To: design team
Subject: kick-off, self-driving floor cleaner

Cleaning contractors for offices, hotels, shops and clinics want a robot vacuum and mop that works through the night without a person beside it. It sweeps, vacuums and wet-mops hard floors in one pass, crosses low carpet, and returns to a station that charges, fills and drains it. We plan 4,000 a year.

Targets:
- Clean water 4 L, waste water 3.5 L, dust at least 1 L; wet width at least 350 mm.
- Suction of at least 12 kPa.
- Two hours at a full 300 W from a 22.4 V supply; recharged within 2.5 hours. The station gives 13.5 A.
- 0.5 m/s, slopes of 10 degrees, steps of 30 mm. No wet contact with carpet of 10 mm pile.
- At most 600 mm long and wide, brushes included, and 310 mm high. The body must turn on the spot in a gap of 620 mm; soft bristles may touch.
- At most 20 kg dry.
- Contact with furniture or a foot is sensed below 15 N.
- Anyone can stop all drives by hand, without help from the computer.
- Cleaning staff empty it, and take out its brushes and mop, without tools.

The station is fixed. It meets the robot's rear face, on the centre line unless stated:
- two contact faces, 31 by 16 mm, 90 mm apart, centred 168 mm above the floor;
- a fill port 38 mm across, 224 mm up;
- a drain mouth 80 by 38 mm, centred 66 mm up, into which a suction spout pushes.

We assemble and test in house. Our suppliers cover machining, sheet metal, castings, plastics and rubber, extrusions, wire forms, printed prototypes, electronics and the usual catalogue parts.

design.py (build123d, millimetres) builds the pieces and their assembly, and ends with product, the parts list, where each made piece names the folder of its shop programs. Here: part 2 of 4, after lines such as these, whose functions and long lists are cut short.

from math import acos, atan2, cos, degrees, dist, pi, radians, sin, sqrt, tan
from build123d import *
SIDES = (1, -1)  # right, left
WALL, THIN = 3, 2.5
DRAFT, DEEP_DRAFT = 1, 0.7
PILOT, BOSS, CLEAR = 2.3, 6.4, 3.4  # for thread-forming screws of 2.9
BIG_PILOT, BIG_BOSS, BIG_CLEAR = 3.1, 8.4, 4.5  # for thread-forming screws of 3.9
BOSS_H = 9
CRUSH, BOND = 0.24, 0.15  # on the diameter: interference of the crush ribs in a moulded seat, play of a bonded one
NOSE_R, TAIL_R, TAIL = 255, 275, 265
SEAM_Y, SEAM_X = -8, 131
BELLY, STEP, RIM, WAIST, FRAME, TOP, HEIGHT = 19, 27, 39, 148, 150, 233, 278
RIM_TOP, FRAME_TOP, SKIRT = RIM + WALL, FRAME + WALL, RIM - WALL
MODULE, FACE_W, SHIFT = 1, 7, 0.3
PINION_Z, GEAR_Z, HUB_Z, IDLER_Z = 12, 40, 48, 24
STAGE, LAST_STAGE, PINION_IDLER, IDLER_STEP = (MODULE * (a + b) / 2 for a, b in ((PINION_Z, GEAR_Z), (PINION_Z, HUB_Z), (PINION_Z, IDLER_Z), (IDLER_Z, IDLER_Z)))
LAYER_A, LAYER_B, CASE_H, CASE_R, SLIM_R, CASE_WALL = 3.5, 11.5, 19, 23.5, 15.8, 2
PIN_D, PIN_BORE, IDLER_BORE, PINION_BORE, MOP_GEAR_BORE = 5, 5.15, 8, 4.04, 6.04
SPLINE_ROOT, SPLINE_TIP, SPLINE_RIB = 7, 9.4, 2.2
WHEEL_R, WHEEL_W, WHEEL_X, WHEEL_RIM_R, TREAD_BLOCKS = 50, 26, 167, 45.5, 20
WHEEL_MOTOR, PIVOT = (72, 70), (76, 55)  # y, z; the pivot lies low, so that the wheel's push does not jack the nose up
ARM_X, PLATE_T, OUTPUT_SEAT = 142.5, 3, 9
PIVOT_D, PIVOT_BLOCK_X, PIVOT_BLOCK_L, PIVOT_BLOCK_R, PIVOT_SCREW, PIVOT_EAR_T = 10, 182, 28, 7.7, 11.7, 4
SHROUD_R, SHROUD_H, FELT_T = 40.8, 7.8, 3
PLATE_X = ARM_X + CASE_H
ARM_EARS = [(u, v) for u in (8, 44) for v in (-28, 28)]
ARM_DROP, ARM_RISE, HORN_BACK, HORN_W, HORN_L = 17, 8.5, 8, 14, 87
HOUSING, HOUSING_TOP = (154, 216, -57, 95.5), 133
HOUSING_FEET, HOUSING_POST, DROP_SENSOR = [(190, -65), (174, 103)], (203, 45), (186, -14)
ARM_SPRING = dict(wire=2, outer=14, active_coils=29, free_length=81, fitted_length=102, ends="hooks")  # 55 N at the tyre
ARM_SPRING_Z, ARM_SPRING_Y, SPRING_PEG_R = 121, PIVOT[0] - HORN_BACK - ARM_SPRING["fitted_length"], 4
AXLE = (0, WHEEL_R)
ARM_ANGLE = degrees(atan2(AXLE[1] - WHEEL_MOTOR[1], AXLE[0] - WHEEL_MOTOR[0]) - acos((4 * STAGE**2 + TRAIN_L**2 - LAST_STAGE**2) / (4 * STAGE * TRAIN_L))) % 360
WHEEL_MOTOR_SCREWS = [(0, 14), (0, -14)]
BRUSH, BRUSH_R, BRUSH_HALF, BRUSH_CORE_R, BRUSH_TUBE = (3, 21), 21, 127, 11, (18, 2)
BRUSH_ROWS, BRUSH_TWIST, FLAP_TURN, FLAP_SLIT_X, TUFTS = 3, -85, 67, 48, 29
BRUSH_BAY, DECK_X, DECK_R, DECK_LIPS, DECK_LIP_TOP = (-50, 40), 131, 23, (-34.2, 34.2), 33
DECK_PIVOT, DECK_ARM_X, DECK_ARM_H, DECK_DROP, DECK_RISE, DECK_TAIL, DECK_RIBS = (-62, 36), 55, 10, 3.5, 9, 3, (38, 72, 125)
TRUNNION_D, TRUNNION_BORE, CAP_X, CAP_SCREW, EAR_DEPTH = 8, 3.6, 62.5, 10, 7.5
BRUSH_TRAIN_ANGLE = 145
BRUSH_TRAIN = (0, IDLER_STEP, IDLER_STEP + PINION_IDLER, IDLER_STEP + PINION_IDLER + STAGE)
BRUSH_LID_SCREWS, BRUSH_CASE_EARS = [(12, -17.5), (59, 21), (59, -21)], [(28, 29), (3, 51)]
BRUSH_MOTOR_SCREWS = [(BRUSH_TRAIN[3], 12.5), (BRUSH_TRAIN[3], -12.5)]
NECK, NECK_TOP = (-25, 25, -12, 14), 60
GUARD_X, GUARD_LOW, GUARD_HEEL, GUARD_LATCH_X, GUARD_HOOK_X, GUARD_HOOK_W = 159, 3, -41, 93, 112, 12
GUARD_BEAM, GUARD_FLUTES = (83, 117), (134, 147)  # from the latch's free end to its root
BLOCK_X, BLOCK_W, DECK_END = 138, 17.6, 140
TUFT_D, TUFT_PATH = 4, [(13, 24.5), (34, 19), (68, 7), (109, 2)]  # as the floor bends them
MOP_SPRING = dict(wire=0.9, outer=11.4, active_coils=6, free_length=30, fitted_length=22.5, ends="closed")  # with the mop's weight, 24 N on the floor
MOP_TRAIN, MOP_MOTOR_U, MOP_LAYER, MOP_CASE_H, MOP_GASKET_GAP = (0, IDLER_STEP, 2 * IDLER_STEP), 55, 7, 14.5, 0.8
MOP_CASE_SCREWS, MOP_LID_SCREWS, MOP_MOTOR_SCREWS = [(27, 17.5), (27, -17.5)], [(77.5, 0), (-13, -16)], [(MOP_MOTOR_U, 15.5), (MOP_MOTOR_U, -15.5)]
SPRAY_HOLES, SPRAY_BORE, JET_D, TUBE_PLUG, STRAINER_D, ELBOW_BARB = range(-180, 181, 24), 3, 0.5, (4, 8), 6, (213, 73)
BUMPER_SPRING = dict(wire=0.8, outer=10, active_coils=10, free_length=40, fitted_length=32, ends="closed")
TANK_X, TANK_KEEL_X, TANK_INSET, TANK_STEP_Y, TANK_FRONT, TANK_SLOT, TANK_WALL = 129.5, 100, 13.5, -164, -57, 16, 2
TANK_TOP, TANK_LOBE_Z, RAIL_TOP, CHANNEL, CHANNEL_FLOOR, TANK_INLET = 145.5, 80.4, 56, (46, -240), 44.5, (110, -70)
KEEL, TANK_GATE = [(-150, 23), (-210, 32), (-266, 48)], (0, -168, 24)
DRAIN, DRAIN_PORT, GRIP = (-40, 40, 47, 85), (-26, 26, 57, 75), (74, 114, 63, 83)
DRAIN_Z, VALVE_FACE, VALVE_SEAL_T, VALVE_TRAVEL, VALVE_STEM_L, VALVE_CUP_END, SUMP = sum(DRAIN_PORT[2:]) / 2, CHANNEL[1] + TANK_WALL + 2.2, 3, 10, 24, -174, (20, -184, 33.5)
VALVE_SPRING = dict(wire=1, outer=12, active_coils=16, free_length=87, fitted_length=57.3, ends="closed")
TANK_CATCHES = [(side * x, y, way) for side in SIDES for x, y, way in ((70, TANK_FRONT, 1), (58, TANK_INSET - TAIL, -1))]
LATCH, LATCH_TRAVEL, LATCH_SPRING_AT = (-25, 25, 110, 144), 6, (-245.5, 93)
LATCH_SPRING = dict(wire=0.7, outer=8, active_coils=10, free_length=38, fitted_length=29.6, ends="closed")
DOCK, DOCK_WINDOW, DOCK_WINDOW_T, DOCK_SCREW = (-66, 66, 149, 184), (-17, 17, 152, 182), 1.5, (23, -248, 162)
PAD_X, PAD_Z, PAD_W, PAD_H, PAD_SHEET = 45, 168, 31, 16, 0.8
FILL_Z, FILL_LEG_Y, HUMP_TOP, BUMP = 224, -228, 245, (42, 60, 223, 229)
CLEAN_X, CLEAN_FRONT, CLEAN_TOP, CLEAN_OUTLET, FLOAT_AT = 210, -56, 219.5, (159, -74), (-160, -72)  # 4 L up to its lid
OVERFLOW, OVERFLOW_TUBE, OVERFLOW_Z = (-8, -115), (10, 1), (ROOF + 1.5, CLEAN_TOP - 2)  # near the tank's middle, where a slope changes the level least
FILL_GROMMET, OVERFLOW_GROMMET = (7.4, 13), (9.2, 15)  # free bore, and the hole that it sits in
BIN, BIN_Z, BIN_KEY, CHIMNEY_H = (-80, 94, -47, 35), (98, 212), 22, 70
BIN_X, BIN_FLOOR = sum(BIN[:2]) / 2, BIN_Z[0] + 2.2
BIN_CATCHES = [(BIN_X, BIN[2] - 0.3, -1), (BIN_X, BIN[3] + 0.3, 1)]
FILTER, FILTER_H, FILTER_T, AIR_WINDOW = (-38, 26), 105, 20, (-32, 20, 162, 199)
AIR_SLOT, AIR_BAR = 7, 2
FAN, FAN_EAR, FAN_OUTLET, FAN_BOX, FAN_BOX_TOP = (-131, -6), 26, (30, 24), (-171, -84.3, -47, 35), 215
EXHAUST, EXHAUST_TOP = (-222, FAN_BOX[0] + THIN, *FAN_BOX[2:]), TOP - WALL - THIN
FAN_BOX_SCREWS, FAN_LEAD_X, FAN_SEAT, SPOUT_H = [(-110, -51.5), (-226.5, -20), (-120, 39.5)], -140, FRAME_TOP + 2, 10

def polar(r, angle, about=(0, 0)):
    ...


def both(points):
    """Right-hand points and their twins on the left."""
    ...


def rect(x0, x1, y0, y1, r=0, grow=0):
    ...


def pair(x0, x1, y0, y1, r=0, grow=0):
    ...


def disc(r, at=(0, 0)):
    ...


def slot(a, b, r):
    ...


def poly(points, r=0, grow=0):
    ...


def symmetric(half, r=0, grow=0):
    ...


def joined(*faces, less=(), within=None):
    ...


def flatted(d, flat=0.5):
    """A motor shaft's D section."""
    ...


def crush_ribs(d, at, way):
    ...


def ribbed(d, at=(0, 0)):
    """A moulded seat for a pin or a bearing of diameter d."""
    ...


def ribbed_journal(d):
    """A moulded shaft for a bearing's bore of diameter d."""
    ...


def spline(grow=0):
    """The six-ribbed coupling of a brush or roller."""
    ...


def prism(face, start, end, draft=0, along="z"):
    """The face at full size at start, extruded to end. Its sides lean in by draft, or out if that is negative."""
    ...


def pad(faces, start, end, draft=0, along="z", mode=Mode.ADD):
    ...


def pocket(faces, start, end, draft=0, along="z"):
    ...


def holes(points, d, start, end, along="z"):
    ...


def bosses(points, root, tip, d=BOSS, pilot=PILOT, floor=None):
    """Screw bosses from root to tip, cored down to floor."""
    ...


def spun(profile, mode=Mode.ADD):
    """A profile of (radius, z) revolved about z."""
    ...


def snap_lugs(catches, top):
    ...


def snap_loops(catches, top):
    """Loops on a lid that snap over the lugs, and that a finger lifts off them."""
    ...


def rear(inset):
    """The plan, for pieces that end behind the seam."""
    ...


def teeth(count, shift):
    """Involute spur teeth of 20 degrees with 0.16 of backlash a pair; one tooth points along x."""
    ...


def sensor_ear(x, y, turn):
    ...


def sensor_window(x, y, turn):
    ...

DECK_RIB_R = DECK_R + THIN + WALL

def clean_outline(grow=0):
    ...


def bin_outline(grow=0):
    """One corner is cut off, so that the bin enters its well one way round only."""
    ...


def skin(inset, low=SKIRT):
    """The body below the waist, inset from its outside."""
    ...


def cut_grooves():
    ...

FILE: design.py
def make_docking_panel():
    face, (screw_x, screw_y, seat) = -TAIL - 0.5, DOCK_SCREW
    with BuildPart() as panel:
        pad(joined(rect(*DOCK, 4), rect(*DOCK[:3], DOCK[2] + 10)), face + WALL, face, 2, "y")
        pad(pair(screw_x - 5, screw_x + 5, seat, seat + WALL, 0, 0.1), face + WALL, screw_y + 4, DEEP_DRAFT, "y")
        pad(pair(screw_x - 5.1, screw_x - 3.1, seat + 1, DOCK[3] - 5), face + WALL, screw_y + 3, DEEP_DRAFT, "y")  # gussets, for a pull on the latched tank
        pocket(poly([(face + WALL + 1, DOCK[3] - 4), (screw_y + 4, DOCK[3] - 4), (screw_y + 4, seat + WALL + 1)]), -screw_x, screw_x, along="x")
        holes(both([DOCK_SCREW]), CLEAR, seat - 1, seat + WALL + 1)
        pocket(rect(*DOCK_WINDOW, 2.5, 0.1), face, face + DOCK_WINDOW_T, along="y")
        pocket(rect(*DOCK_WINDOW, 5, -4), face, face + WALL, along="y")
        legs = [x + way * (PAD_W - PAD_SHEET) / 2 for x, in both([(PAD_X,)]) for way in SIDES]
        pocket([rect(x - PAD_SHEET / 2, x + PAD_SHEET / 2, PAD_Z - PAD_H / 2, PAD_Z + PAD_H / 2, 0, 0.12) for x in legs], face, face + WALL, along="y")
    return panel.part


def make_docking_window():
    x0, x1, z0, z1 = DOCK_WINDOW
    with BuildPart() as window:
        pad(rect(x0, x1, (z0 - z1) / 2, (z1 - z0) / 2, 2.5), 0, DOCK_WINDOW_T)
    return window.part


PAD_LEG, PAD_BEND_R = 11, 0.8


def make_charging_pad():
    with BuildPart() as contact:
        outer = rect(-PAD_W / 2, PAD_W / 2, -30, 0, PAD_BEND_R + PAD_SHEET)
        inner = rect(-PAD_W / 2, PAD_W / 2, -30, 0, PAD_BEND_R + PAD_SHEET, -PAD_SHEET)
        pad(joined(outer, less=[inner], within=rect(-20, 20, -PAD_LEG, 1)), -PAD_H / 2, PAD_H / 2, along="y")
    return contact.part


# Waste tank


def keel(depth):
    """What lies under the waste tank's curved bottom."""
    with BuildSketch() as sketch:
        with BuildLine():
            curve = ThreePointArc(*[(y, z + depth) for y, z in KEEL])
            Polyline(curve @ 1, (KEEL[2][0], 0), (KEEL[0][0], 0), curve @ 0)
        make_face()
    return prism(sketch.face(), -140, 140, along="x")


def tank_outline(depth=0):
    return joined(rear(TANK_INSET + depth), less=[rect(-TANK_SLOT, TANK_SLOT, -160, 0, 3, depth)], within=rect(-TANK_X, TANK_X, -300, TANK_FRONT, 8, -depth))


def channel_outline(z, grow=0):
    """The recess for latch and drain; it has its size at the port's height, and the tank's draft."""
    return symmetric([(CHANNEL[0] + 2, -300), CHANNEL], 0, grow + (sum(DRAIN_PORT[2:]) / 2 - z) * tan(radians(DEEP_DRAFT)))


def tank_channel():
    floor = prism(rect(-60, 60, CHANNEL_FLOOR, 200), CHANNEL[1] + 2, -310, -DRAFT, "y")
    return prism(channel_outline(10), 10, TANK_TOP + 1, DEEP_DRAFT) & floor


def tank_body(depth):
    with BuildPart() as body:
        pad(tank_outline(depth), TANK_TOP, 15, DEEP_DRAFT)
        pocket(rect(-150, 150, TANK_STEP_Y - depth, 0), TANK_LOBE_Z + depth, 10, -DRAFT)
        pocket(pair(TANK_KEEL_X - depth, 150, -300, 0), RAIL_TOP + depth, 10, -DRAFT)
        add(prism(channel_outline(10, depth), 10, TANK_TOP + 1, DEEP_DRAFT) if depth else tank_channel(), mode=Mode.SUBTRACT)
        add(keel(depth), mode=Mode.SUBTRACT)
    return body.part


def tank_rim(depth=0):
    return joined(tank_outline(depth), less=[channel_outline(TANK_TOP, depth)])


def make_waste_tank():
    apex = (50, KEEL[1][0])
    with BuildPart() as fans:
        ribs = [slot((side * apex[0], apex[1]), (side * x, y), 0.9) for side in SIDES for x, y in ((50, -248.5), (70, -248), (96, -240))]
        pad(ribs, 30, 50, -DEEP_DRAFT)
        pocket(poly([(-200, 29), (KEEL[1][0], KEEL[1][1] - 0.3), (-255, 37), (-255, 20), (-200, 20)]), -110, 110, along="x")
        add(keel(1), mode=Mode.INTERSECT)
    with BuildPart() as blends:
        pad([joined(disc(46, (side * 55, -224)), less=[disc(50, (side * 53, -230))], within=rect(side * 52, side * 96, -200, -170)) for side in SIDES], 20, 40)
        add(keel(1), mode=Mode.INTERSECT)
        add(keel(-0.6), mode=Mode.SUBTRACT)
    with BuildPart() as tank:
        add([tank_body(0), fans.part, blends.part])
        snap_lugs(TANK_CATCHES, TANK_TOP)
        pad(disc(3, TANK_GATE), TANK_GATE[2], TANK_GATE[2] + 1.8)  # seat of the sprue
        add(tank_body(TANK_WALL), mode=Mode.SUBTRACT)
        pocket(rect(*DRAIN_PORT, 3), CHANNEL[1] - 1, CHANNEL[1] + TANK_WALL + 1, along="y")
    return tank.part


SEAL_W, SEAL_SQUEEZE, TANK_VENT = 2, 0.4, (-TANK_INLET[0], TANK_INLET[1])
LID_LIP = TANK_WALL - SEAL_SQUEEZE + SEAL_W


def make_waste_tank_lid():  # it comes off, so that the tank can be rinsed
    with BuildPart() as lid:
        pad(tank_rim(), TANK_TOP, TANK_TOP + THIN)
        pad(tank_rim(LID_LIP), TANK_TOP, TANK_TOP - 5, 0.5)
        pocket(tank_rim(LID_LIP + 1.8), TANK_TOP - 5, TANK_TOP, 0.5)
        snap_loops(TANK_CATCHES, TANK_TOP)
        holes([TANK_INLET, TANK_VENT], 12, TANK_TOP, TANK_TOP + THIN)
    return lid.part


def make_tank_seal():  # round the lid's lip, with a lead-in
    with BuildPart() as seal:
        pad(tank_rim(LID_LIP - SEAL_W), TANK_TOP, TANK_TOP - THIN)
        pad(tank_rim(LID_LIP - SEAL_W), TANK_TOP - THIN, TANK_TOP - 5, 15)
        pocket(tank_rim(LID_LIP), TANK_TOP, TANK_TOP - 5, 0.5)
    return seal.part


FUNNEL_END = CHANNEL[1] + 0.2


def funnel(grow):
    """The drain's mouth, from the cover's face to the tank's port."""
    mouth, throat = (Plane.XZ.offset(-y) * rect(*size, r, grow) for y, size, r in ((-TAIL - 1, DRAIN, 2), (FUNNEL_END, DRAIN_PORT, 3)))
    return Solid.make_loft([mouth.outer_wire(), throat.outer_wire()], ruled=True)


def cover_bounds():
    return prism(poly([(-SEAM_X - 1.2, RIM), (SEAM_X + 1.2, RIM), (SEAM_X, WAIST), (-SEAM_X, WAIST)]), -280, -200, along="y")


def make_tank_cover():
    x0, x1, z0, z1 = LATCH
    spring_y, shelf = LATCH_SPRING_AT
    with BuildPart() as backs:  # behind the face, up to the tank's wall
        ribs = [rect(x - 0.8, x + 0.8, RIM + 1, CHANNEL_FLOOR - 0.7 if abs(x) < CHANNEL[0] else GRIP[2] - 1) for x, in both([(38,), (66,), (84,), (97,)])]
        pad([*ribs, *pair(55, 56.6, 90, 128), *pair(112, 113.6, 90, 140), *pair(*GRIP, 3, 2)], -231, -270, -DEEP_DRAFT, "y")
        add(skin(1.5), mode=Mode.INTERSECT)
        add(prism(tank_outline(), TANK_TOP, 15, DEEP_DRAFT), mode=Mode.SUBTRACT)
    with BuildPart() as grips:
        pad(pair(*GRIP, 3), -270, -230, DEEP_DRAFT, "y")
        add(skin(TANK_INSET - 2), mode=Mode.SUBTRACT)
    with BuildPart() as cover:
        add(skin(0))
        add([skin(THIN), prism(rear(THIN + 1.3), SKIRT - 1, SKIRT + 1)], mode=Mode.SUBTRACT)
        add(cover_bounds(), mode=Mode.INTERSECT)
        cut_grooves()
        pad(pair(DOCK[1] - 4, DOCK[1], RIM, WAIST), -TAIL + 2, -TAIL - 1, 10, "y")
        pad(rect(-57, 57, RIM, 105, 3), -TAIL + 2, -TAIL - 0.8, 10, "y")
        pocket([joined(f, less=[rear(1.1)]) for f in pair(DOCK[1], SEAM_X + 2, -280, -200)], 98.5, 99.5)
        add(backs.part)
        pad(rect(-8, 8, shelf - THIN, shelf - 0.1), spring_y + 4, -TAIL + 2, -DEEP_DRAFT, "y")  # spring seat with its fence
        pad(pair(4.5, 6, shelf - 1, shelf + 2.2), spring_y + 3.5, -TAIL + 2, -DEEP_DRAFT, "y")
        pad(rect(-0.8, 0.8, shelf - 1, shelf + 2.2), spring_y - 4.3, -TAIL + 2, -DEEP_DRAFT, "y")
        add([grips.part, funnel(0)], mode=Mode.SUBTRACT)
        pocket(rect(x0 - 0.3, x1 + 0.3, z0 - LATCH_TRAVEL, z1), -TAIL - 2, -TAIL + 5, along="y")
    return cover.part


def make_drain_funnel():
    with BuildPart() as mouth:
        add(funnel(2.4))
        add(skin(THIN), mode=Mode.INTERSECT)
        add(tank_channel(), mode=Mode.INTERSECT)
        add(funnel(0), mode=Mode.SUBTRACT)
    return mouth.part


def make_tank_latch():
    x0, x1, z0, z1 = LATCH
    back, flange = CHANNEL[1] - 1.4, -TAIL + THIN + 0.9
    grip = (x0 + 2, x1 - 2, z1 - 19, z1 - 3)
    with BuildPart() as catch:  # four teeth behind the docking panel, which presses them down by their ramps
        pad([rect(x - 1.2, x + 1.2, z1 - 2, z1 + 9) for x, in both([(16,), (23,)])], flange, flange + 6.6, DRAFT, "y")
        pocket(poly([(flange + 0.6, z1 + 9), (flange + 0.6, z1 + 10), (flange + 7, z1 + 10), (flange + 7, z1 + 4.2)]), x0, x1, along="x")
    with BuildPart() as latch:
        pad(rect(x0 - 6, x1 + 6, z0 - 8, z1 + 2, 2), flange, flange + 2, along="y")
        pad(rect(*LATCH), flange, -TAIL - 1, DRAFT, "y")
        pad(rect(*grip, 1, 2.2), flange + 2, back, DEEP_DRAFT, "y")
        add(catch.part)
        pocket(rect(-5, 5, z0 + 6.5, z0 + 8, 0.5), -TAIL - 1, -TAIL - 0.5, along="y")
        pocket(rect(*grip, 1), -TAIL - 1, back - 2, DEEP_DRAFT, "y")
        pocket(rect(x0 + 2, x1 - 2, z0 + 2, grip[2] - 2.4, 1), flange + 2, -TAIL + 1.2, DRAFT, "y")
        pad(pair(4.3, 6.1, grip[2] - 5.5, grip[2] - 1), -TAIL + 1.2, back - 0.5, DEEP_DRAFT, "y")  # fence round the spring's end
        pad(rect(-0.9, 0.9, grip[2] - 5.5, grip[2] - 1), -TAIL + 1.2, LATCH_SPRING_AT[0] - 4.3, DEEP_DRAFT, "y")
    return latch.part


def valve_outline(grow=0):
    return rect(*DRAIN_PORT, 3, grow)


def make_drain_valve():  # its spring shuts it; the station's suction spout pushes it open by the rib
    back = VALVE_FACE + THIN
    with BuildPart() as valve:
        pad(valve_outline(4), VALVE_FACE, back, along="y")
        pad(rect(-1, 1, DRAIN_PORT[2] + 2, DRAIN_PORT[3] - 2), VALVE_FACE, CHANNEL[1] - 1, DRAFT, "y")
        pad(disc(2.4, (0, DRAIN_Z)), back, back + VALVE_STEM_L, 0.5, "y")  # stem
    return valve.part


def make_valve_seal():  # closed-cell foam, squeezed from 3 to 2.2
    w, h = DRAIN_PORT[1], DRAIN_PORT[3] - DRAIN_Z
    with BuildPart() as seal:
        pad(joined(rect(-w, w, -h, h, 3, 3.8), less=[rect(-w, w, -h, h, 3, 0.8)]), 0, VALVE_SEAL_T)
    return seal.part


def valve_cup_body(depth):
    return prism(rect(-41.5, 41.5, DRAIN_PORT[2] - 6.6, DRAIN_PORT[3] + 6.6, 4, -depth), CHANNEL[1] + 1, VALVE_CUP_END - depth, 0.5, "y")


def make_valve_cup():  # it guides the valve, and its pipe leads down to the keel's lowest place
    floor, tip = DRAIN_PORT[2] - 4.5, VALVE_FACE + THIN + VALVE_TRAVEL
    with BuildPart() as cup:
        add(valve_cup_body(0))
        pad(disc(8, SUMP), floor, SUMP[2], DRAFT)
        add(valve_cup_body(TANK_WALL), mode=Mode.SUBTRACT)
        pocket(disc(6, SUMP), SUMP[2], floor + 1, 0.5)
        pad(disc(4.3, (0, DRAIN_Z)), tip, VALVE_CUP_END - 1, -0.5, "y")
        pocket(disc(2.65, (0, DRAIN_Z)), tip, tip + VALVE_STEM_L + 1, 0.5, "y")
        pocket(disc(2.85, (0, DRAIN_Z)), VALVE_CUP_END, tip + VALVE_STEM_L + 3, 0.5, "y")
        add(prism(channel_outline(10, TANK_WALL), 10, TANK_TOP + 1, DEEP_DRAFT), mode=Mode.SUBTRACT)
    return cup.part


# Clean water and dust


def make_clean_tank():
    with BuildPart() as tank:
        pad(clean_outline(), CLEAN_TOP, FRAME_TOP, DEEP_DRAFT)
        pocket(clean_outline(-THIN), CLEAN_TOP, FRAME_TOP + THIN, DEEP_DRAFT)
        pad([rect(x - 1, x + 1, -205, -105) for x in (-70, 70)], FRAME_TOP + 1, FRAME_TOP + 30, DEEP_DRAFT)  # baffles
        holes([OVERFLOW], OVERFLOW_GROMMET[1], FRAME_TOP, FRAME_TOP + THIN)
    return tank.part


def make_clean_tank_lid():
    with BuildPart() as lid:
        pad(clean_outline(), CLEAN_TOP, CLEAN_TOP + THIN)
        pad(joined(clean_outline(-THIN - 0.2), less=[clean_outline(-THIN - 2)]), CLEAN_TOP, CLEAN_TOP - WALL)
        pad(disc(5, CLEAN_OUTLET), CLEAN_TOP - 6, CLEAN_TOP, -DRAFT)
        pocket(ribbed(STRAINER_D, CLEAN_OUTLET), CLEAN_TOP - 6, CLEAN_TOP + THIN)
        holes([(0, FILL_LEG_Y)], FILL_GROMMET[1], CLEAN_TOP, CLEAN_TOP + THIN)
        holes([FLOAT_AT], 8.4, CLEAN_TOP, CLEAN_TOP + THIN)
    return lid.part


def make_overflow_tube():  # the tank's vent too; it passes through the waste tank's slot, and spills on to the middle of the mop's hood
    return tube(OVERFLOW_TUBE, (OVERFLOW_Z[1] - OVERFLOW_Z[0]) / 2)


BIN_WALL = 2.2
FILTER_FOOT = BIN[0] - 0.3 + BIN_WALL + (BIN_Z[1] - BIN_FLOOR) * tan(radians(DEEP_DRAFT))  # the filter leans on the bin's left wall


def make_dust_bin():  # 1.2 L; it is emptied by hand, and has no port to the station
    low, top = BIN_Z
    fence = (BIN[0] - 2, FILTER_FOOT + FILTER_T, *FILTER)
    with BuildPart() as dust_bin:
        pad(bin_outline(0.3), top, low, DEEP_DRAFT)
        snap_lugs(BIN_CATCHES, top)
        pocket(bin_outline(0.3 - BIN_WALL), top, BIN_FLOOR, DEEP_DRAFT)
        pad(joined(rect(*fence, 0, 1.8), less=[rect(*fence)], within=bin_outline(-2.5)), BIN_FLOOR, BIN_FLOOR + 12, DEEP_DRAFT)
        pad(rect(*NECK, 10, BIN_WALL), low, low + CHIMNEY_H, DEEP_DRAFT)
        pocket(rect(*NECK, 10), low, low + CHIMNEY_H, DEEP_DRAFT)
        pocket(rect(*AIR_WINDOW, 4), BIN[0] - 1, BIN[0] + 4, along="x")
    return dust_bin.part


def make_bin_lid():
    top = BIN_Z[1]
    face = FILTER_FOOT + FILTER_T - FILTER_H * tan(radians(DEEP_DRAFT))
    with BuildPart() as wedges:  # they hold the filter down and against the wall
        pad([rect(BIN[0] + 3, face + 6, y - 1, y + 1) for y in (FILTER[0] + 8, FILTER[1] - 8)], top, top - 14, DRAFT)
        pocket(poly([(BIN[0], top - 15), (BIN[0], BIN_FLOOR + FILTER_H + 0.3), (face, BIN_FLOOR + FILTER_H + 0.3), (face + 2, top - 15)]), *FILTER, along="y")
    with BuildPart() as lid:
        pad(bin_outline(0.3), top, top + THIN)
        pad(joined(bin_outline(-2), less=[bin_outline(-4)]), top, top - 6, DEEP_DRAFT)
        pad(rect(BIN_X - 35, BIN_X + 35, FAN[1] - 1.2, FAN[1] + 1.2), top + THIN, top + 16, DRAFT)  # handle
        pad(rect(NECK[0] - 10, NECK[0] - 7.8, *FILTER), top, top - 36, 0.5)  # baffle between chimney and filter
        add(wedges.part)
        snap_loops(BIN_CATCHES, top)
    return lid.part


def fan_chambers(depth):
    """The fan draws from the first chamber and blows into the second, which opens under the top shell's grille."""
    return [prism(rect(*FAN_BOX, 6, -depth), FAN_SEAT, FAN_BOX_TOP - depth, DEEP_DRAFT), prism(rect(*EXHAUST, 6, -depth), FAN_SEAT, EXHAUST_TOP, DEEP_DRAFT)]


def fan_box_notches():
    """For the fan's outlet and for its lead; the box comes down over both."""
    w, h = FAN_OUTLET
    outlet = prism(rect(FAN_BOX[0] - 5, FAN_BOX[0] + 8, FAN[1] - w / 2, FAN[1] + w / 2, 0, 0.3), FAN_SEAT, FAN_SEAT + h, 0.5)
    return [outlet, prism(rect(FAN_LEAD_X - 2.7, FAN_LEAD_X + 2.7, FAN_BOX[3] - 5, FAN_BOX[3] + 1), FAN_SEAT, FAN_SEAT + 6.1, DRAFT)]


def air_slots():
    """The bars between them keep fingers from the impeller while the bin is out."""
    y0, y1, z0, z1 = AIR_WINDOW
    return [rect(y, y + AIR_SLOT, z0, z1, 2) for y in range(y0, y1, AIR_SLOT + AIR_BAR)]


def make_fan_box():
    x0, x1, y0, y1 = EXHAUST[0], *FAN_BOX[1:]
    with BuildPart() as box:
        add(fan_chambers(0))
        pad([slot((x, y), (min(max(x, x0), x1), min(max(y, y0), y1)), 3.6) for x, y in FAN_BOX_SCREWS], FAN_SEAT, FAN_SEAT + WALL)
        add([*fan_chambers(THIN), *fan_box_notches()], mode=Mode.SUBTRACT)
        pocket(air_slots(), x1 + 1, x1 - 5, along="x")
        holes(FAN_BOX_SCREWS, CLEAR, FAN_SEAT, FAN_SEAT + WALL)
    return box.part


def make_fan_gasket():  # under the box's rim and the fan's foot, squeezed from 3 to 2
    x0, x1, y0, y1 = EXHAUST[0], *FAN_BOX[1:]
    openings = [Location((way * FAN_EAR, way * FAN_EAR)) * rect(-3.8, 3.8, -3.8, 3.8, 3.5) for way in SIDES]
    with BuildPart() as gasket:
        pad(joined(rect(x0 - FAN[0], x1 - FAN[0], y0 - FAN[1], y1 - FAN[1], 6, 1), less=openings), 0, WALL)
    return gasket.part


def make_exhaust_gasket():  # the top shell squeezes it from 3.5 to 2.5
    w, h = (EXHAUST[1] - EXHAUST[0]) / 2, (EXHAUST[3] - EXHAUST[2]) / 2
    with BuildPart() as gasket:
        pad(joined(rect(-w, w, -h, h, 6), less=[rect(-w, w, -h, h, 6, -4.5)]), 0, 3.5)
    return gasket.part


GASKET_T = 6.3  # the bin squeezes it to 4.7


def make_filter_gasket():
    w, h = (AIR_WINDOW[1] - AIR_WINDOW[0]) / 2, (AIR_WINDOW[3] - AIR_WINDOW[2]) / 2
    with BuildPart() as gasket:
        pad(joined(rect(-w, w, -h, h, 4, 5), less=[rect(-w, w, -h, h, 4)]), 0, GASKET_T)
    return gasket.part


def boot_body(depth):
    """The bellows between the deck's neck and the bin: height, and how far it stands out from the neck's bore. Suction draws its cuff tight."""
    folds = [(NECK_TOP - 6, 3.5), (NECK_TOP + 2, 3.5), (68, 7), (74, 3.8), (80, 7), (86, 3.8), (BIN_Z[0] - WALL, 3.3)]
    with BuildPart() as body:
        for (z0, a), (z1, b) in zip(folds, folds[1:]):
            pad(rect(*NECK, 10, a - depth), z0, z1, degrees(atan2(a - b, z1 - z0)))
        pad(rect(*NECK, 10, 3.3 - depth), BIN_Z[0] - WALL, BIN_Z[0] + 0.5)  # the bin sits on this lip
    return body.part


def make_suction_boot():
    with BuildPart() as boot:
        add(boot_body(0))
        pad(rect(*NECK, 10, 6), BIN_Z[0] - WALL - 2, BIN_Z[0] - WALL)
        add(boot_body(1.6), mode=Mode.SUBTRACT)
    return boot.part


# Gears


def gear_disc(count, shift, hub_r, bore):
    """A toothed rim on a web and a hub, cored from below."""
    pad(teeth(count, shift), 0, FACE_W)
    rim_r = MODULE * (count / 2 + shift) - 3.4
    pocket(joined(disc(rim_r), less=[disc(hub_r)]), 0, FACE_W - WALL, DRAFT)
    pocket(bore, -1, FACE_W)


def plain_gear(count, shift, bore):
    with BuildPart() as gear:
        pad(teeth(count, shift), 0, FACE_W)
        pocket(bore, 0, FACE_W)
    return gear.part


def make_motor_pinion():  # the flat drives it; retaining compound keeps it on the shaft
    return plain_gear(PINION_Z, SHIFT, flatted(PINION_BORE))


def make_compound_gear():
    with BuildPart() as gear:
        gear_disc(GEAR_Z, -SHIFT, 5, disc(PIN_BORE / 2))
        pad(teeth(PINION_Z, SHIFT), FACE_W, 2 * FACE_W + 1)
        pad(disc(4.8), 2 * FACE_W + 1, 2 * FACE_W + 1.3)  # thrust collar
        holes([(0, 0)], PIN_BORE, 0, 2 * FACE_W + 2)
    return gear.part


JOURNAL_D, SEAT_L = 15, 7.8


def make_output_gear():
    neck_end = WHEEL_X - 0.5 - ARM_X - LAYER_B
    with BuildPart() as gear:
        gear_disc(GEAR_Z, -SHIFT, 6.8, disc(4))
        pad(ribbed_journal(JOURNAL_D), FACE_W, neck_end, 1.2)  # the ribs centre a 6802 bearing, whose thin rings are bonded with retaining compound
        pad(disc(JOURNAL_D / 2 + 1.3), FACE_W, CASE_H - LAYER_B, DRAFT)
        pad(teeth(PINION_Z, SHIFT), neck_end, neck_end + SEAT_L)
        holes([(0, 0)], 8.15, 0, SEAT_L)
        spun([(0, SEAT_L), (3.9, SEAT_L), (3.8, neck_end - 1), (2.6, neck_end), (2.4, neck_end + SEAT_L), (0, neck_end + SEAT_L)], Mode.SUBTRACT)
    return gear.part


def make_idler():  # its bore, H7, takes an ISO 2795 bush of 5 x 8 x 5
    return plain_gear(IDLER_Z, -SHIFT, disc(IDLER_BORE / 2))


IDLER_BOSS, IDLER_HEAD, IDLER_PIN_Z = 7, 1.3, LAYER_B + 0.9
IDLER_GROOVE = (CASE_H + IDLER_BOSS - IDLER_PIN_Z, CASE_H + IDLER_BOSS - IDLER_PIN_Z + 0.8)
IDLER_PIN_L = IDLER_GROOVE[1] + 1.3
IDLER_PIN_PROFILE = [(3.75, -IDLER_HEAD), (3.75, 0), (PIN_D / 2, 0), (PIN_D / 2, IDLER_PIN_L - 0.5), (PIN_D / 2 - 0.3, IDLER_PIN_L)]


def make_idler_pin():  # between its head and its clip, the brush's idler hangs on the lid
    with BuildPart() as pin:
        spun([(0, -IDLER_HEAD), *IDLER_PIN_PROFILE, (0, IDLER_PIN_L)])
        pocket(joined(disc(3), less=[disc(2)]), *IDLER_GROOVE)  # for DIN 6799 4
    return pin.part


def make_mop_gear():
    return plain_gear(IDLER_Z, SHIFT, flatted(MOP_GEAR_BORE))


STUB_END, SPINDLE_WEB = -18.5, (-9.5, -7.5)


def make_spindle_gear():
    with BuildPart() as gear:
        pad(teeth(IDLER_Z, SHIFT), 0, FACE_W)
        pocket(joined(disc(8.9), less=[disc(5)]), FACE_W, WALL, DRAFT)
        spun([(0, 0), (6, 0), (6, -0.5), (4.9, -0.5), (4.9, -5.5), (4.6, -6), (0, -6)])
        pad(ribbed_journal(10), -0.5, -5.5)  # for a 6800 bearing
        pad(spline(), -6, STUB_END, 0.5)
        spun([(SPLINE_TIP / 2 - 1, STUB_END), (6, STUB_END), (6, STUB_END + 2.3)], Mode.SUBTRACT)
        holes([(0, 0)], PIN_BORE, FACE_W, -0.8)
        for mouth, floor in zip((STUB_END, -0.8), SPINDLE_WEB):  # the web keeps water and grit out of the gear case
            pocket(disc(1.5), mouth, floor, DEEP_DRAFT)
    return gear.part


# Drive wheel module


def arm_outline(grow=0):
    return slot((0, 0), (2 * STAGE, 0), CASE_R + grow)


def make_arm_case():
    with BuildPart() as case:
        pad(arm_outline(), CASE_H, 0, DRAFT)
        pad([slot((u, v), (u, v / 2), 4.5) for u, v in ARM_EARS], CASE_H - WALL, CASE_H)
        pocket(arm_outline(-CASE_WALL), CASE_H, WALL, DRAFT)
        pad(disc(4.6, (STAGE, 0)), 0, -5, DRAFT)
        pad(disc(6.8, (2 * STAGE, 0)), 0, -OUTPUT_SEAT - 2, DRAFT)
        pad(disc(4.6, (STAGE, 0)), WALL, LAYER_A - 0.1)
        pocket(ribbed(PIN_D, (STAGE, 0)), -WALL, LAYER_A)
        pocket(disc(3.96, (2 * STAGE, 0)), -OUTPUT_SEAT, WALL, -0.6)
        pad(crush_ribs(8, (2 * STAGE, 0), -1), -OUTPUT_SEAT, WALL)  # straight in a drafted bore, they grip the dowel all along
        holes([(0, 0)], 16.2, 0, WALL)
        holes(WHEEL_MOTOR_SCREWS, CLEAR, 0, WALL)
        holes(ARM_EARS, CLEAR, CASE_H - WALL, CASE_H)
    return case.part


def on_arm(u, v=0):
    """A point of the gear case, on the arm plate, whose origin is the pivot."""
    return polar(v, ARM_ANGLE + 90, polar(u, ARM_ANGLE, (WHEEL_MOTOR[0] - PIVOT[0], WHEEL_MOTOR[1] - PIVOT[1])))


AXLE_ON_PLATE, HOOK_ON_PLATE, HOOK_HOLE, SPIGOT_D = (AXLE[0] - PIVOT[0], AXLE[1] - PIVOT[1]), (-HORN_BACK, ARM_SPRING_Z - PIVOT[1]), 4.5, 6
OUTPUT_BEARING_D = 24

PLATE_TAPS = [on_arm(*ear) for ear in ARM_EARS]
PLATE_REAMS = [((0, 0), SPIGOT_D), (AXLE_ON_PLATE, SPIGOT_D), (on_arm(STAGE), PIN_D), (on_arm(2 * STAGE), OUTPUT_BEARING_D)]


def arm_plate_outline():
    with BuildSketch() as outline:
        add([slot(on_arm(0), on_arm(2 * STAGE), CASE_R), slot(on_arm(2 * STAGE), AXLE_ON_PLATE, 14), rect(-HORN_BACK - HORN_W / 2, HORN_W / 2 - HORN_BACK, 0, HORN_L, 2)])
        add([slot(on_arm(u, v), on_arm(u, v / 2), 4.8) for u, v in ARM_EARS])
    return outline.face()


def make_arm_plate():
    with BuildPart() as plate:
        extrude(arm_plate_outline(), PLATE_T, (0, 0, 1))
        for at, d in [*PLATE_REAMS, *[(p, 3) for p in PLATE_TAPS], (HOOK_ON_PLATE, HOOK_HOLE)]:
            holes([at], d, 0, PLATE_T)
    return plate.part


HUB_L, SHOULDER = 17, WHEEL_X - PLATE_X - PLATE_T
CLIP_GROOVE = (SHOULDER + HUB_L + 0.05, SHOULDER + HUB_L + 1.05)
AXLE_PROFILE = [(2.6, -PLATE_T), (2.98, 0.4 - PLATE_T), (2.98, 0), (6, 0), (6, SHOULDER), (4, SHOULDER), (4, CLIP_GROOVE[1] + 1.5), (3.5, CLIP_GROOVE[1] + 2)]
PIVOT_COLLAR = PIVOT_BLOCK_X - PIVOT_BLOCK_L / 2 - PLATE_X - PLATE_T - 0.1
PIVOT_GROOVE = (PIVOT_COLLAR + PIVOT_BLOCK_L + 0.2, PIVOT_COLLAR + PIVOT_BLOCK_L + 1.2)
PIVOT_PROFILE = [*AXLE_PROFILE[:4], (6, PIVOT_COLLAR), (PIVOT_D / 2, PIVOT_COLLAR), (PIVOT_D / 2, PIVOT_GROOVE[1] + 1.5), (PIVOT_D / 2 - 0.5, PIVOT_GROOVE[1] + 2)]


def make_axle():  # like the pivot pin, it is welded at the spigot's chamfer, from the plate's inboard face
    with BuildPart() as axle:
        spun([(0, -PLATE_T), *AXLE_PROFILE, (0, AXLE_PROFILE[-1][1])])
        pocket(joined(disc(5), less=[disc(3.5)]), *CLIP_GROOVE)  # for DIN 6799 7
    return axle.part


def make_pivot_pin():
    with BuildPart() as pin:
        spun([(0, -PLATE_T), *PIVOT_PROFILE, (0, PIVOT_PROFILE[-1][1])])
        pocket(joined(disc(6), less=[disc(3.5)]), *PIVOT_GROOVE)  # for DIN 6799 7
    return pin.part


def make_pivot_block():  # a closed bearing that lies in two cradles of the chassis
    half = PIVOT_BLOCK_L / 2
    with BuildPart() as block:
        pad(disc(PIVOT_BLOCK_R), -half, half, along="x")
        pad(rect(1 - half, half - 1, -PIVOT_SCREW - 4.1, PIVOT_SCREW + 4.1, 3), 0, PIVOT_EAR_T, DRAFT)
        holes([(0, 0)], PIVOT_D + 0.2, -half, half, "x")
        for side in SIDES:
            pocket(disc(PIVOT_D / 2 + 0.6), side * half, side * (half - 0.5), 45, "x")
        holes([(0, way * PIVOT_SCREW) for way in SIDES], BIG_CLEAR, 0, PIVOT_EAR_T)
    return block.part


def make_gear_shroud():  # it reaches into the wheel's dish and shuts the last mesh in; the output bearing keeps it from turning
    tap = min(PLATE_TAPS, key=lambda p: dist(p, AXLE_ON_PLATE))
    turn = degrees(atan2(tap[1] - AXLE_ON_PLATE[1], tap[0] - AXLE_ON_PLATE[0])) - SHROUD_TURN
    with BuildPart() as shroud:
        pad(disc(SHROUD_R), 0, SHROUD_H, DRAFT)
        pocket(disc(SHROUD_R - THIN), SHROUD_H, 2, DRAFT)
        pocket([ribbed(12), disc(OUTPUT_BEARING_D / 2 + 0.1, (LAST_STAGE, 0))], 0, 2)
        pocket(disc(JOURNAL_D / 2 + 3, (LAST_STAGE, 0)), 0, THIN)
        pocket([disc(2.5, polar(dist(tap, AXLE_ON_PLATE), side * turn)) for side in SIDES], 0, 0.8)  # for the tip of an arm screw
    return shroud.part


def make_shroud_felt():  # it rubs lightly on the wheel's web
    return ring(2 * SHROUD_R - 5.6, 2 * SHROUD_R + 2.4, FELT_T)


WHEEL_WEB = (8, 11)


def wheel_rim(inside):
    crown = [(WHEEL_RIM_R - 0.25, 0), (WHEEL_RIM_R, WHEEL_W / 2), (WHEEL_RIM_R - 0.25, WHEEL_W)]
    return [*crown, *inside]


def make_wheel():
    (low, high), seat = WHEEL_WEB, 10.7
    with BuildPart() as wheel:
        spun(wheel_rim([(43, WHEEL_W), (42.6, high + 3), (40, high), (14, high), (13.8, HUB_L - 4), (13.8, HUB_L), (11.4, HUB_L), (seat, HUB_L - 0.4), (seat, 10), (9.5, 10), (9.5, 7),
                        (seat, 7), (seat, 0.4), (11.4, 0), (13.8, 0), (14, low), (42.6, low), (42.9, 0)]))
        for z in (0, HUB_L - 7):
            pocket(ribbed(22), z, z + 7)  # for a 608 bearing
        pad(joined(teeth(HUB_Z, -SHIFT), less=[disc(20)]), 0, low)
        pad(joined(disc(29), less=[disc(27)]), high, high + 1.5, 10)
    return wheel.part


def make_hub_cap():
    with BuildPart() as cap:
        spun([(14.1, -4), (15.8, -4), (15.6, 4), (13, 7), (0, 7), (0, 5), (12, 5), (13.3, 3), (13.5, -3.3)])
        pocket(ribbed(27.6), 0, -4, -DEEP_DRAFT)
    return cap.part


def make_tyre():
    pitch, middle = 360 / TREAD_BLOCKS, WHEEL_W / 2
    with BuildPart() as tyre:
        spun(wheel_rim([(WHEEL_R - 1, WHEEL_W), (WHEEL_R, WHEEL_W - 1.5), (WHEEL_R, 1.5), (WHEEL_R - 1, 0)]))
        for row, edge in enumerate((-1, WHEEL_W + 1)):
            gaps = [Location((0, 0), pitch * (k + row / 2)) * rect(WHEEL_R - 2.2, WHEEL_R + 2, -2.6, 2.6) for k in range(TREAD_BLOCKS)]
            sipes = [Location((0, 0), pitch * (k + row / 2 + 0.5 + step)) * rect(WHEEL_R - 0.5, WHEEL_R + 2, -0.3, 0.3) for k in range(TREAD_BLOCKS) for step in (-0.16, 0, 0.16)]
            pocket([*gaps, *sipes], middle, edge, -DRAFT)
            dimple = poly([(WHEEL_RIM_R + 0.8, 0), (WHEEL_R - 1.6, -1.8), (WHEEL_R - 1.6, 1.8)])
            pocket([Location((0, 0), pitch * (k + row / 2 + 0.5)) * dimple for k in range(TREAD_BLOCKS)], edge, edge + (-2 if row else 2))
    return tyre.part


def housing_body(depth):
    x0, x1, y0, y1 = HOUSING
    return prism(rect(x0 - 20, x1, y0, y1, 6, -depth), RIM_TOP, HOUSING_TOP - depth, DRAFT)


def housing_mouth():
    """The open inboard side, through which the arm passes."""
    x0, _, y0, y1 = HOUSING
    return prism(poly([(100, RIM), (167.5, RIM), (166, 108), (x0, HOUSING_TOP - WALL - 1), (x0 - 0.1, HOUSING_TOP), (100, HOUSING_TOP)]), y0 - 1, y1 + 1, along="y")


def make_right_housing():
    x0, x1, y0, y1 = HOUSING
    reach, horn_x = HOUSING_TOP - PIVOT[1], PLATE_X + PLATE_T / 2
    peg = (horn_x, ARM_SPRING_Y + ARM_SPRING["wire"] / 2 + SPRING_PEG_R)
    stops = [PIVOT[0] + reach * tan(radians(a)) + (way * HORN_W / 2 - HORN_BACK) / cos(radians(a)) for way, a in ((-1, -ARM_DROP), (1, ARM_RISE))]
    with BuildPart() as housing:
        add(housing_body(0))
        pad([slot((x, y), (x, y0 if y < 0 else y1), 6) for x, y in HOUSING_FEET], RIM_TOP, RIM_TOP + WALL)
        add(housing_body(WALL), mode=Mode.SUBTRACT)
        add(housing_mouth(), mode=Mode.SUBTRACT)
        pad(disc(SPRING_PEG_R - 0.1, peg), ARM_SPRING_Z - 7, HOUSING_TOP - 1, -DEEP_DRAFT)  # the spring hooks round this peg
        pad(rect(horn_x - 1, horn_x + 1, y0 + 2, peg[1]), ARM_SPRING_Z + 1.5, HOUSING_TOP - 1, -DEEP_DRAFT)
        pad([rect(x - 1, x + 1, y0 + 3, 30) for x in (horn_x - 6, horn_x + 6)], HOUSING_TOP, HOUSING_TOP + 9, DRAFT)  # they stiffen the roof over the peg
        pocket(disc(1.7, peg), ARM_SPRING_Z - 4.5, HOUSING_TOP, -DEEP_DRAFT)
        pocket([rect(horn_x - 2.5, horn_x + 2.5, *stops), sensor_window(*DROP_SENSOR, 0)], HOUSING_TOP - WALL - 0.5, HOUSING_TOP)
        bosses([HOUSING_POST], HOUSING_TOP, FRAME, BIG_BOSS, BIG_PILOT)
        bosses([sensor_ear(*DROP_SENSOR, 0)], HOUSING_TOP, HOUSING_TOP + BOSS_H)
        holes(HOUSING_FEET, BIG_CLEAR, RIM_TOP, RIM_TOP + WALL)
    return housing.part


def make_left_housing():
    return mirror(make_right_housing(), Plane.YZ)


def coil(spring):
    with BuildPart() as tube:
        pad(joined(disc(spring["outer"] / 2), less=[disc(spring["outer"] / 2 - spring["wire"])]), 0, spring["fitted_length"])
    return tube.part


def make_arm_spring():
    return coil(ARM_SPRING)


def make_bumper_spring():
    return coil(BUMPER_SPRING)


def make_latch_spring():
    return coil(LATCH_SPRING)


def make_valve_spring():
    return coil(VALVE_SPRING)


def make_mop_spring():
    return coil(MOP_SPRING)


# Gear cases of brush and mop


def train_outline(end, bulges, grow=0):
    return joined(slot((0, 0), (end, 0), SLIM_R + grow), *[disc(r + grow, (u, 0)) for u, r in bulges])


def gear_case(train, bulges, height, gear_z, lid_screws, motor_screws, ears=()):
    """Floor, wall, lid bosses, motor seat and the 6800 bearing's seat of the spindle."""
    seat = 9.2
    pad(joined(train_outline(train[-1], bulges), *[disc(3.6, p) for p in lid_screws], *[slot(p, (max(p[0], 0), 0), 4.5) for p in ears]), 0, WALL)
    pad(joined(train_outline(train[-1], bulges), less=[train_outline(train[-1], bulges, -CASE_WALL)]), WALL, height, DEEP_DRAFT)
    bosses(lid_screws, WALL, height, floor=0)
    if height > 2 * SEAT_L:
        pocket([disc(1.3, p) for p in lid_screws], height - SEAT_L, 0, -DRAFT)
    pad(disc(12), WALL, gear_z - 0.5, DRAFT)
    spun([(0, -1), (8.2, -1), (8.5, gear_z - 5.5), (seat, gear_z - 5.5), (seat, gear_z - 0.9), (9.9, gear_z - 0.5), (0, gear_z - 0.5)], Mode.SUBTRACT)
    pocket(ribbed(19), gear_z - 5.5, gear_z)
    holes([(train[-1], 0)], 13.2, 0, WALL)
    holes([*motor_screws, *ears], CLEAR, 0, WALL)


def gear_lid(train, bulges, seats, lid_screws, rim=False):
    """Seats are the place and depth of each pin."""
    with BuildPart() as lid:
        pad(joined(train_outline(train[-1], bulges, -0.2), *[disc(3.6, p) for p in lid_screws]), 0, THIN)
        for u, depth in seats:
            pad(disc(4.6, (u, 0)), THIN, depth + 1.5, DRAFT)
            pocket(ribbed(PIN_D, (u, 0)), 0, depth)
        if rim:
            pad(joined(train_outline(train[-1], bulges, -0.4), less=[train_outline(train[-1], bulges, -2.4)]), THIN, 5, DRAFT)
            pocket([disc(5.2, p) for p in lid_screws], THIN, 5, -DRAFT)
        holes(lid_screws, CLEAR, 0, THIN)
    return lid.part


BRUSH_BULGES, MOP_BULGES = [(BRUSH_TRAIN[2], CASE_R), (BRUSH_TRAIN[3], 20)], [(0, 19), (MOP_MOTOR_U, 21.2)]
MOP_BOSSES = [*MOP_CASE_SCREWS, *MOP_LID_SCREWS]


def make_brush_case():
    ears = [polar(dist(p, BRUSH), BRUSH_TRAIN_ANGLE - degrees(atan2(p[1] - BRUSH[1], p[0] - BRUSH[0]))) for p in BRUSH_CASE_EARS]
    with BuildPart() as case:
        gear_case(BRUSH_TRAIN, BRUSH_BULGES, CASE_H, LAYER_B, BRUSH_LID_SCREWS, BRUSH_MOTOR_SCREWS, ears)
        pad(disc(4.6, (BRUSH_TRAIN[2], 0)), 0, -WALL, DRAFT)
        pad(disc(4.6, (BRUSH_TRAIN[2], 0)), WALL, LAYER_A - 0.1)
        pocket(ribbed(PIN_D, (BRUSH_TRAIN[2], 0)), -0.5, LAYER_A)
    return case.part


def make_brush_case_lid():
    with BuildPart() as lid:
        add(gear_lid(BRUSH_TRAIN, BRUSH_BULGES, zip(BRUSH_TRAIN, (4.5, IDLER_BOSS - 1.5, 4.5)), BRUSH_LID_SCREWS))
        pocket(ribbed(PIN_D, (BRUSH_TRAIN[1], 0)), 0, IDLER_BOSS)
    return lid.part


def make_mop_case():
    with BuildPart() as case:
        gear_case(MOP_TRAIN, MOP_BULGES, MOP_CASE_H, MOP_LAYER, MOP_BOSSES, MOP_MOTOR_SCREWS)
        holes(MOP_CASE_SCREWS, CLEAR, 0, MOP_CASE_H)
        pad(disc(4.6, (MOP_TRAIN[1], 0)), MOP_LAYER - 0.2, WALL, -DRAFT)
        pocket(ribbed(PIN_D, (MOP_TRAIN[1], 0)), 1, MOP_LAYER)
    return case.part


def make_mop_case_lid():
    return gear_lid(MOP_TRAIN, MOP_BULGES, [(u, depth - MOP_GASKET_GAP) for u, depth in zip(MOP_TRAIN, (6.5, 4.5))], MOP_BOSSES, rim=True)


def make_mop_case_gasket():  # the lid squeezes it from 1 to 0.8; the case is packed with grease
    outline = joined(train_outline(MOP_TRAIN[-1], MOP_BULGES, 0.4), *[disc(4, p) for p in MOP_BOSSES])
    with BuildPart() as gasket:
        pad(joined(outline, less=[train_outline(MOP_TRAIN[-1], MOP_BULGES, -CASE_WALL - 0.2), *[disc(1.5, p) for p in MOP_BOSSES]]), 0, 1)
    return gasket.part


# Main brush


def deck_body(depth):
    """The hood over the brush, the pocket for its bearing block, and the suction neck."""
    y, z = BRUSH
    with BuildPart() as body:
        pad(joined(disc(DECK_R + THIN - depth, BRUSH), within=rect(-50, 50, z, 60)), -DECK_X, DECK_END + 5, along="x")
        pocket(rect(DECK_END - depth, 150, -50, 50), z - 1, 60, -DRAFT)
        pad(rect(120, GUARD_X - 2, y - 11.5, y + 11.5, 0, -depth), z, z + BLOCK_W / 2 + 0.1 + THIN - depth, DRAFT)
        pad(rect(*NECK, 10, THIN - depth), z + 15, NECK_TOP, DRAFT)
    return body.part


def make_brush_deck():
    z, (rear_lip, front_lip), (pivot_y, pivot_z) = BRUSH[1], DECK_LIPS, DECK_PIVOT
    with BuildPart() as ribs:  # over the hood
        pad([rect(x - 1, x + 1, rear_lip - 1, front_lip + 1) for x, in both([(x,) for x in DECK_RIBS])], z + 1, z + DECK_R + 6, DRAFT)
        pad(disc(DECK_RIB_R, BRUSH), -DECK_X, DECK_X, along="x", mode=Mode.INTERSECT)
    with BuildPart() as deck:
        add([deck_body(0), ribs.part])
        pad(rect(-DECK_X, DECK_END, rear_lip - THIN, front_lip + THIN), z, z + THIN)
        pad([rect(-DECK_X + 1, DECK_X, rear_lip - THIN, rear_lip), rect(-DECK_X + 1, DECK_X, front_lip, front_lip + THIN)], z + THIN, DECK_LIP_TOP, DRAFT)
        pad(pair(DECK_ARM_X - 1.8, DECK_ARM_X + 1.8, rear_lip - THIN, -8), z + THIN, pivot_z + DECK_ARM_H, DRAFT)
        pad(pair(DECK_ARM_X - 1.6, DECK_ARM_X + 1.6, pivot_y - DECK_TAIL, rear_lip), pivot_z, pivot_z + DECK_ARM_H, DRAFT)
        for side in SIDES:
            pad(disc(TRUNNION_D / 2, DECK_PIVOT), side * (DECK_ARM_X + 1), side * (CAP_X + 4), along="x")
            pad(disc(TRUNNION_D / 2 + 1, DECK_PIVOT), side * (DECK_ARM_X + 1), side * (CAP_X - 3.8), along="x")
            holes([DECK_PIVOT], TRUNNION_BORE, side * (DECK_ARM_X + 1), side * (CAP_X + 5), "x")
        for y, top in BRUSH_CASE_EARS:
            pad(joined(disc(3.3, (y, top)), poly([(y - 3.3, top), (y + 3.3, top), (y + 3.5, top - 6.5), (y - 3.5, top - 6.5)])), -DECK_X, -DECK_X + 9, along="x")
        add(deck_body(THIN), mode=Mode.SUBTRACT)
        holes(BRUSH_CASE_EARS, PILOT, -DECK_X, -DECK_X + EAR_DEPTH, "x")
        slots = [*pair(GUARD_BEAM[0] - 1, GUARD_BEAM[1] + 5, front_lip - 4, front_lip), *pair(GUARD_HOOK_X - 6.5, GUARD_HOOK_X + 6.5, rear_lip, rear_lip + 3.6)]
        pocket(slots, z, z + THIN)
    return deck.part


def guard_body(depth):
    z, rear_y, front_y, low = BRUSH[1], GUARD_HEEL + depth, DECK_LIPS[1] - 0.2 - depth, GUARD_LOW + depth
    with BuildSketch() as section:
        with BuildLine():
            Polyline((front_y, z), (rear_y, z), (rear_y + 0.1, z - 3), (-33 + depth / 2, low), (10, low))
            TangentArc((10, low), (front_y, z), tangent=(1, 0))
        make_face()
    with BuildPart() as body:
        pad(section.face(), -GUARD_X - 1, GUARD_X + 1, along="x")
        pad(rect(-GUARD_X, GUARD_X, -60, 60, 0, -depth), z, 0, DRAFT, mode=Mode.INTERSECT)
        pocket(rect(-BRUSH_HALF - 1, BRUSH_HALF + 1, -60, DECK_LIPS[0] + 0.2, 0, depth), z, 0, -DRAFT)
        pocket(rect(-BRUSH_HALF - 1.2, BRUSH_HALF + 1.2, 20, 60, 0, depth), z - THIN + depth, 0, -DRAFT)  # the front lip stands high, to let dirt in
    return body.part


def make_brush_guard():
    (y, z), rear_y, front_y, catch = BRUSH, DECK_LIPS[0] + 0.2, DECK_LIPS[1] - 0.2, DECK_LIP_TOP + 0.1
    toe = (10, GUARD_LOW + 25)  # centre of the skids' front curve
    with BuildPart() as gussets:  # on the rear slope
        pad([rect(x - 1, x + 1, GUARD_HEEL - 1, -30) for x, in both([(131,), (143,), (156,)])], z - 2, GUARD_LOW, DRAFT)
        pad(poly([(GUARD_HEEL + 1, z - 3), (GUARD_HEEL, z - 3), (GUARD_HEEL + 1.5, GUARD_LOW + 1), (-32.5, GUARD_LOW + 1)]), -GUARD_X, GUARD_X, along="x", mode=Mode.INTERSECT)
    with BuildPart() as guard:
        add(guard_body(0))
        add(guard_body(1.8), mode=Mode.SUBTRACT)
        pocket(rect(-BRUSH_HALF - 1, BRUSH_HALF + 1, -20, 24.5, 1), 0, z, -DRAFT)
        pocket([rect(x - 2.5, x + 2.5, -29, -25) for x in range(-120, 121, 30)], 0, 10)
        for side, x in ((side, x) for side in SIDES for x in GUARD_FLUTES):  # flutes between the skids at each end
            pocket(joined(disc(60, (y, -56.2)), less=[rect(-80, -12, -130, 20)]), side * x, side * (x + 8), along="x")
            pad(joined(disc(24, toe), less=[disc(21.9, toe)], within=rect(12, 40, 0, z - 2)), side * (x - 1.5), side * (x + 9.5), along="x")
            pocket(joined(rect(13.5, 40, 0, z - 4), less=[disc(23.8, toe)]), side * x, side * (x + 8), along="x")
        # Each front tab stands on a beam between two slits: pushed toward the brush, it lets its hook go
        pad(pair(GUARD_BEAM[0], 2 * GUARD_LATCH_X - GUARD_BEAM[0], front_y - 1.5, front_y + 4.2, 2), z - THIN, z)
        pad(pair(GUARD_BEAM[0], GUARD_BEAM[1] + 4, front_y - 2, front_y - 0.1), z - THIN, z + 6, 0.5)
        pocket([*pair(GUARD_BEAM[0] - 1.5, GUARD_BEAM[1], front_y - 3.8, front_y - 2), *pair(GUARD_BEAM[0] - 1.5, GUARD_BEAM[0], front_y - 3, front_y + 1)], z - THIN - 1, z + 7)
        pocket(pair(GUARD_LATCH_X - GUARD_HOOK_W / 2, GUARD_LATCH_X + GUARD_HOOK_W / 2, front_y, front_y + 2.4), z - THIN, z)
        pad([*pair(138, 152, GUARD_HEEL - 5, GUARD_HEEL + 1, 1), *pair(44, 46.5, rear_y - 5, rear_y + 1)], z - THIN, z)
        add(gussets.part)
        for x, edge, way in ((GUARD_LATCH_X, front_y, 1), (GUARD_HOOK_X, rear_y, -1)):  # snap hooks; the guard swings off the rear pair
            hook = [(0, z - 0.2), (0.2, catch), (1, catch), (1, catch + 0.5), (-0.3, catch + 3.5), (-1.3, catch + 3.5), (-1.8, z - 0.2)]
            for side in SIDES:
                pad(poly([(edge + way * a, b) for a, b in hook]), side * (x - GUARD_HOOK_W / 2), side * (x + GUARD_HOOK_W / 2), along="x")
        pad(rect(BLOCK_X + 1, BLOCK_X + 3, y - 7, y + 7), GUARD_LOW + 1, z - BLOCK_W / 2 - 0.1, DRAFT)  # seat and stop for the bearing block
        pad(rect(BLOCK_X + 9.2, BLOCK_X + 11.4, y - 7, y + 7), GUARD_LOW + 1, z - 1, DRAFT)
    return guard.part


def tube(size, half):
    with BuildPart() as pipe:
        pad(joined(disc(size[0] / 2), less=[disc(size[0] / 2 - size[1])]), -half, half)
    return pipe.part


def make_brush_tube():
    return tube(BRUSH_TUBE, BRUSH_HALF)


def chevron(face):
    """The face, twisted from the brush's middle out to both ends."""
    half = Solid.extrude_linear_with_rotation(face, (0, 0, 0), (0, 0, BRUSH_HALF), BRUSH_TWIST)
    return [half, half.mirror(Plane.XY)]


def make_brush_sleeve():
    flap = [(BRUSH_CORE_R - 1, -1.2), (BRUSH_R - 1.5, -0.7), (BRUSH_R - 1.5, 0.7), (BRUSH_CORE_R - 1, 1.2)]
    with BuildPart() as sleeve:
        pad(joined(disc(BRUSH_CORE_R), less=[disc(BRUSH_TUBE[0] / 2)]), -BRUSH_HALF, BRUSH_HALF)
        for k in range(BRUSH_ROWS):
            add(chevron(Location((0, 0), FLAP_TURN + 360 * k / BRUSH_ROWS) * poly(flap)))
        for side in SIDES:
            pocket(joined(disc(BRUSH_R), less=[disc(BRUSH_R - 4.4)]), side * (FLAP_SLIT_X - 1.5), side * (FLAP_SLIT_X + 1.5))
    return sleeve.part


STUB_L, STUB_OUT = 26, 13  # the stub axle, and how far it stands out of the brush's plug


def end_plug(tube_size, flange_r, flange_t, stub_depth=0, socket_floor=0):
    """A plug that is bonded into a tube, with a socket for the spindle's spline or a blind seat for a dowel of 6."""
    r = tube_size[0] / 2 - tube_size[1] - BOND / 2
    with BuildPart() as plug:
        spun([(0, flange_t), (flange_r, flange_t), (flange_r, 0), (r, 0), (r - 0.14, -11), (r - 0.6, -12), (0, -12)])
        if r > 10:
            pocket(joined(disc(r - 2.5), less=[disc(7)]), -12, flange_t - THIN, DRAFT)
        if stub_depth:
            pocket(disc(2.99), flange_t - stub_depth, flange_t, -0.55)
            pad(crush_ribs(6, (0, 0), -1), flange_t - stub_depth, flange_t - 0.8)
        else:
            pocket(spline(0.1), flange_t, socket_floor - 12, 0.5)
    return plug.part


def make_brush_drive_plug():
    return end_plug(BRUSH_TUBE, 13, WALL)


def make_brush_idle_plug():
    return end_plug(BRUSH_TUBE, 13, WALL, STUB_L - STUB_OUT)


IDLE_SEAT = 6.2  # where the lead-in to a 686 bearing's seat ends


def make_bearing_block():
    with BuildPart() as block:
        pad(rect(-BLOCK_W / 2, BLOCK_W / 2, -BLOCK_W / 2, BLOCK_W / 2, 5), 0, 9, DRAFT)
        spun([(0, 0), (6.8, 0), (IDLE_SEAT, 0.6), (IDLE_SEAT, 5), (5.3, 5), (5.3, 6.8), (0, 6.8)], Mode.SUBTRACT)
        pocket(ribbed(13), 0, 5)
    return block.part


# Side brush


def tuft_line():
    root, bend, middle, tip = [(r, 0, z) for r, z in TUFT_PATH]
    with BuildLine() as path:
        straight = Line(root, bend)
        Spline(bend, middle, tip, tangents=(straight % 1, (1, 0, -0.03)))
    return path.wire()


def make_tuft():
    path = tuft_line()
    with BuildPart() as tuft:
        with BuildSketch(Plane(path @ 0, z_dir=path % 0)):
            Circle(TUFT_D / 2)
        sweep(path=path)
    return tuft.part


SIDE_HUB_Z = (28, 30.5)
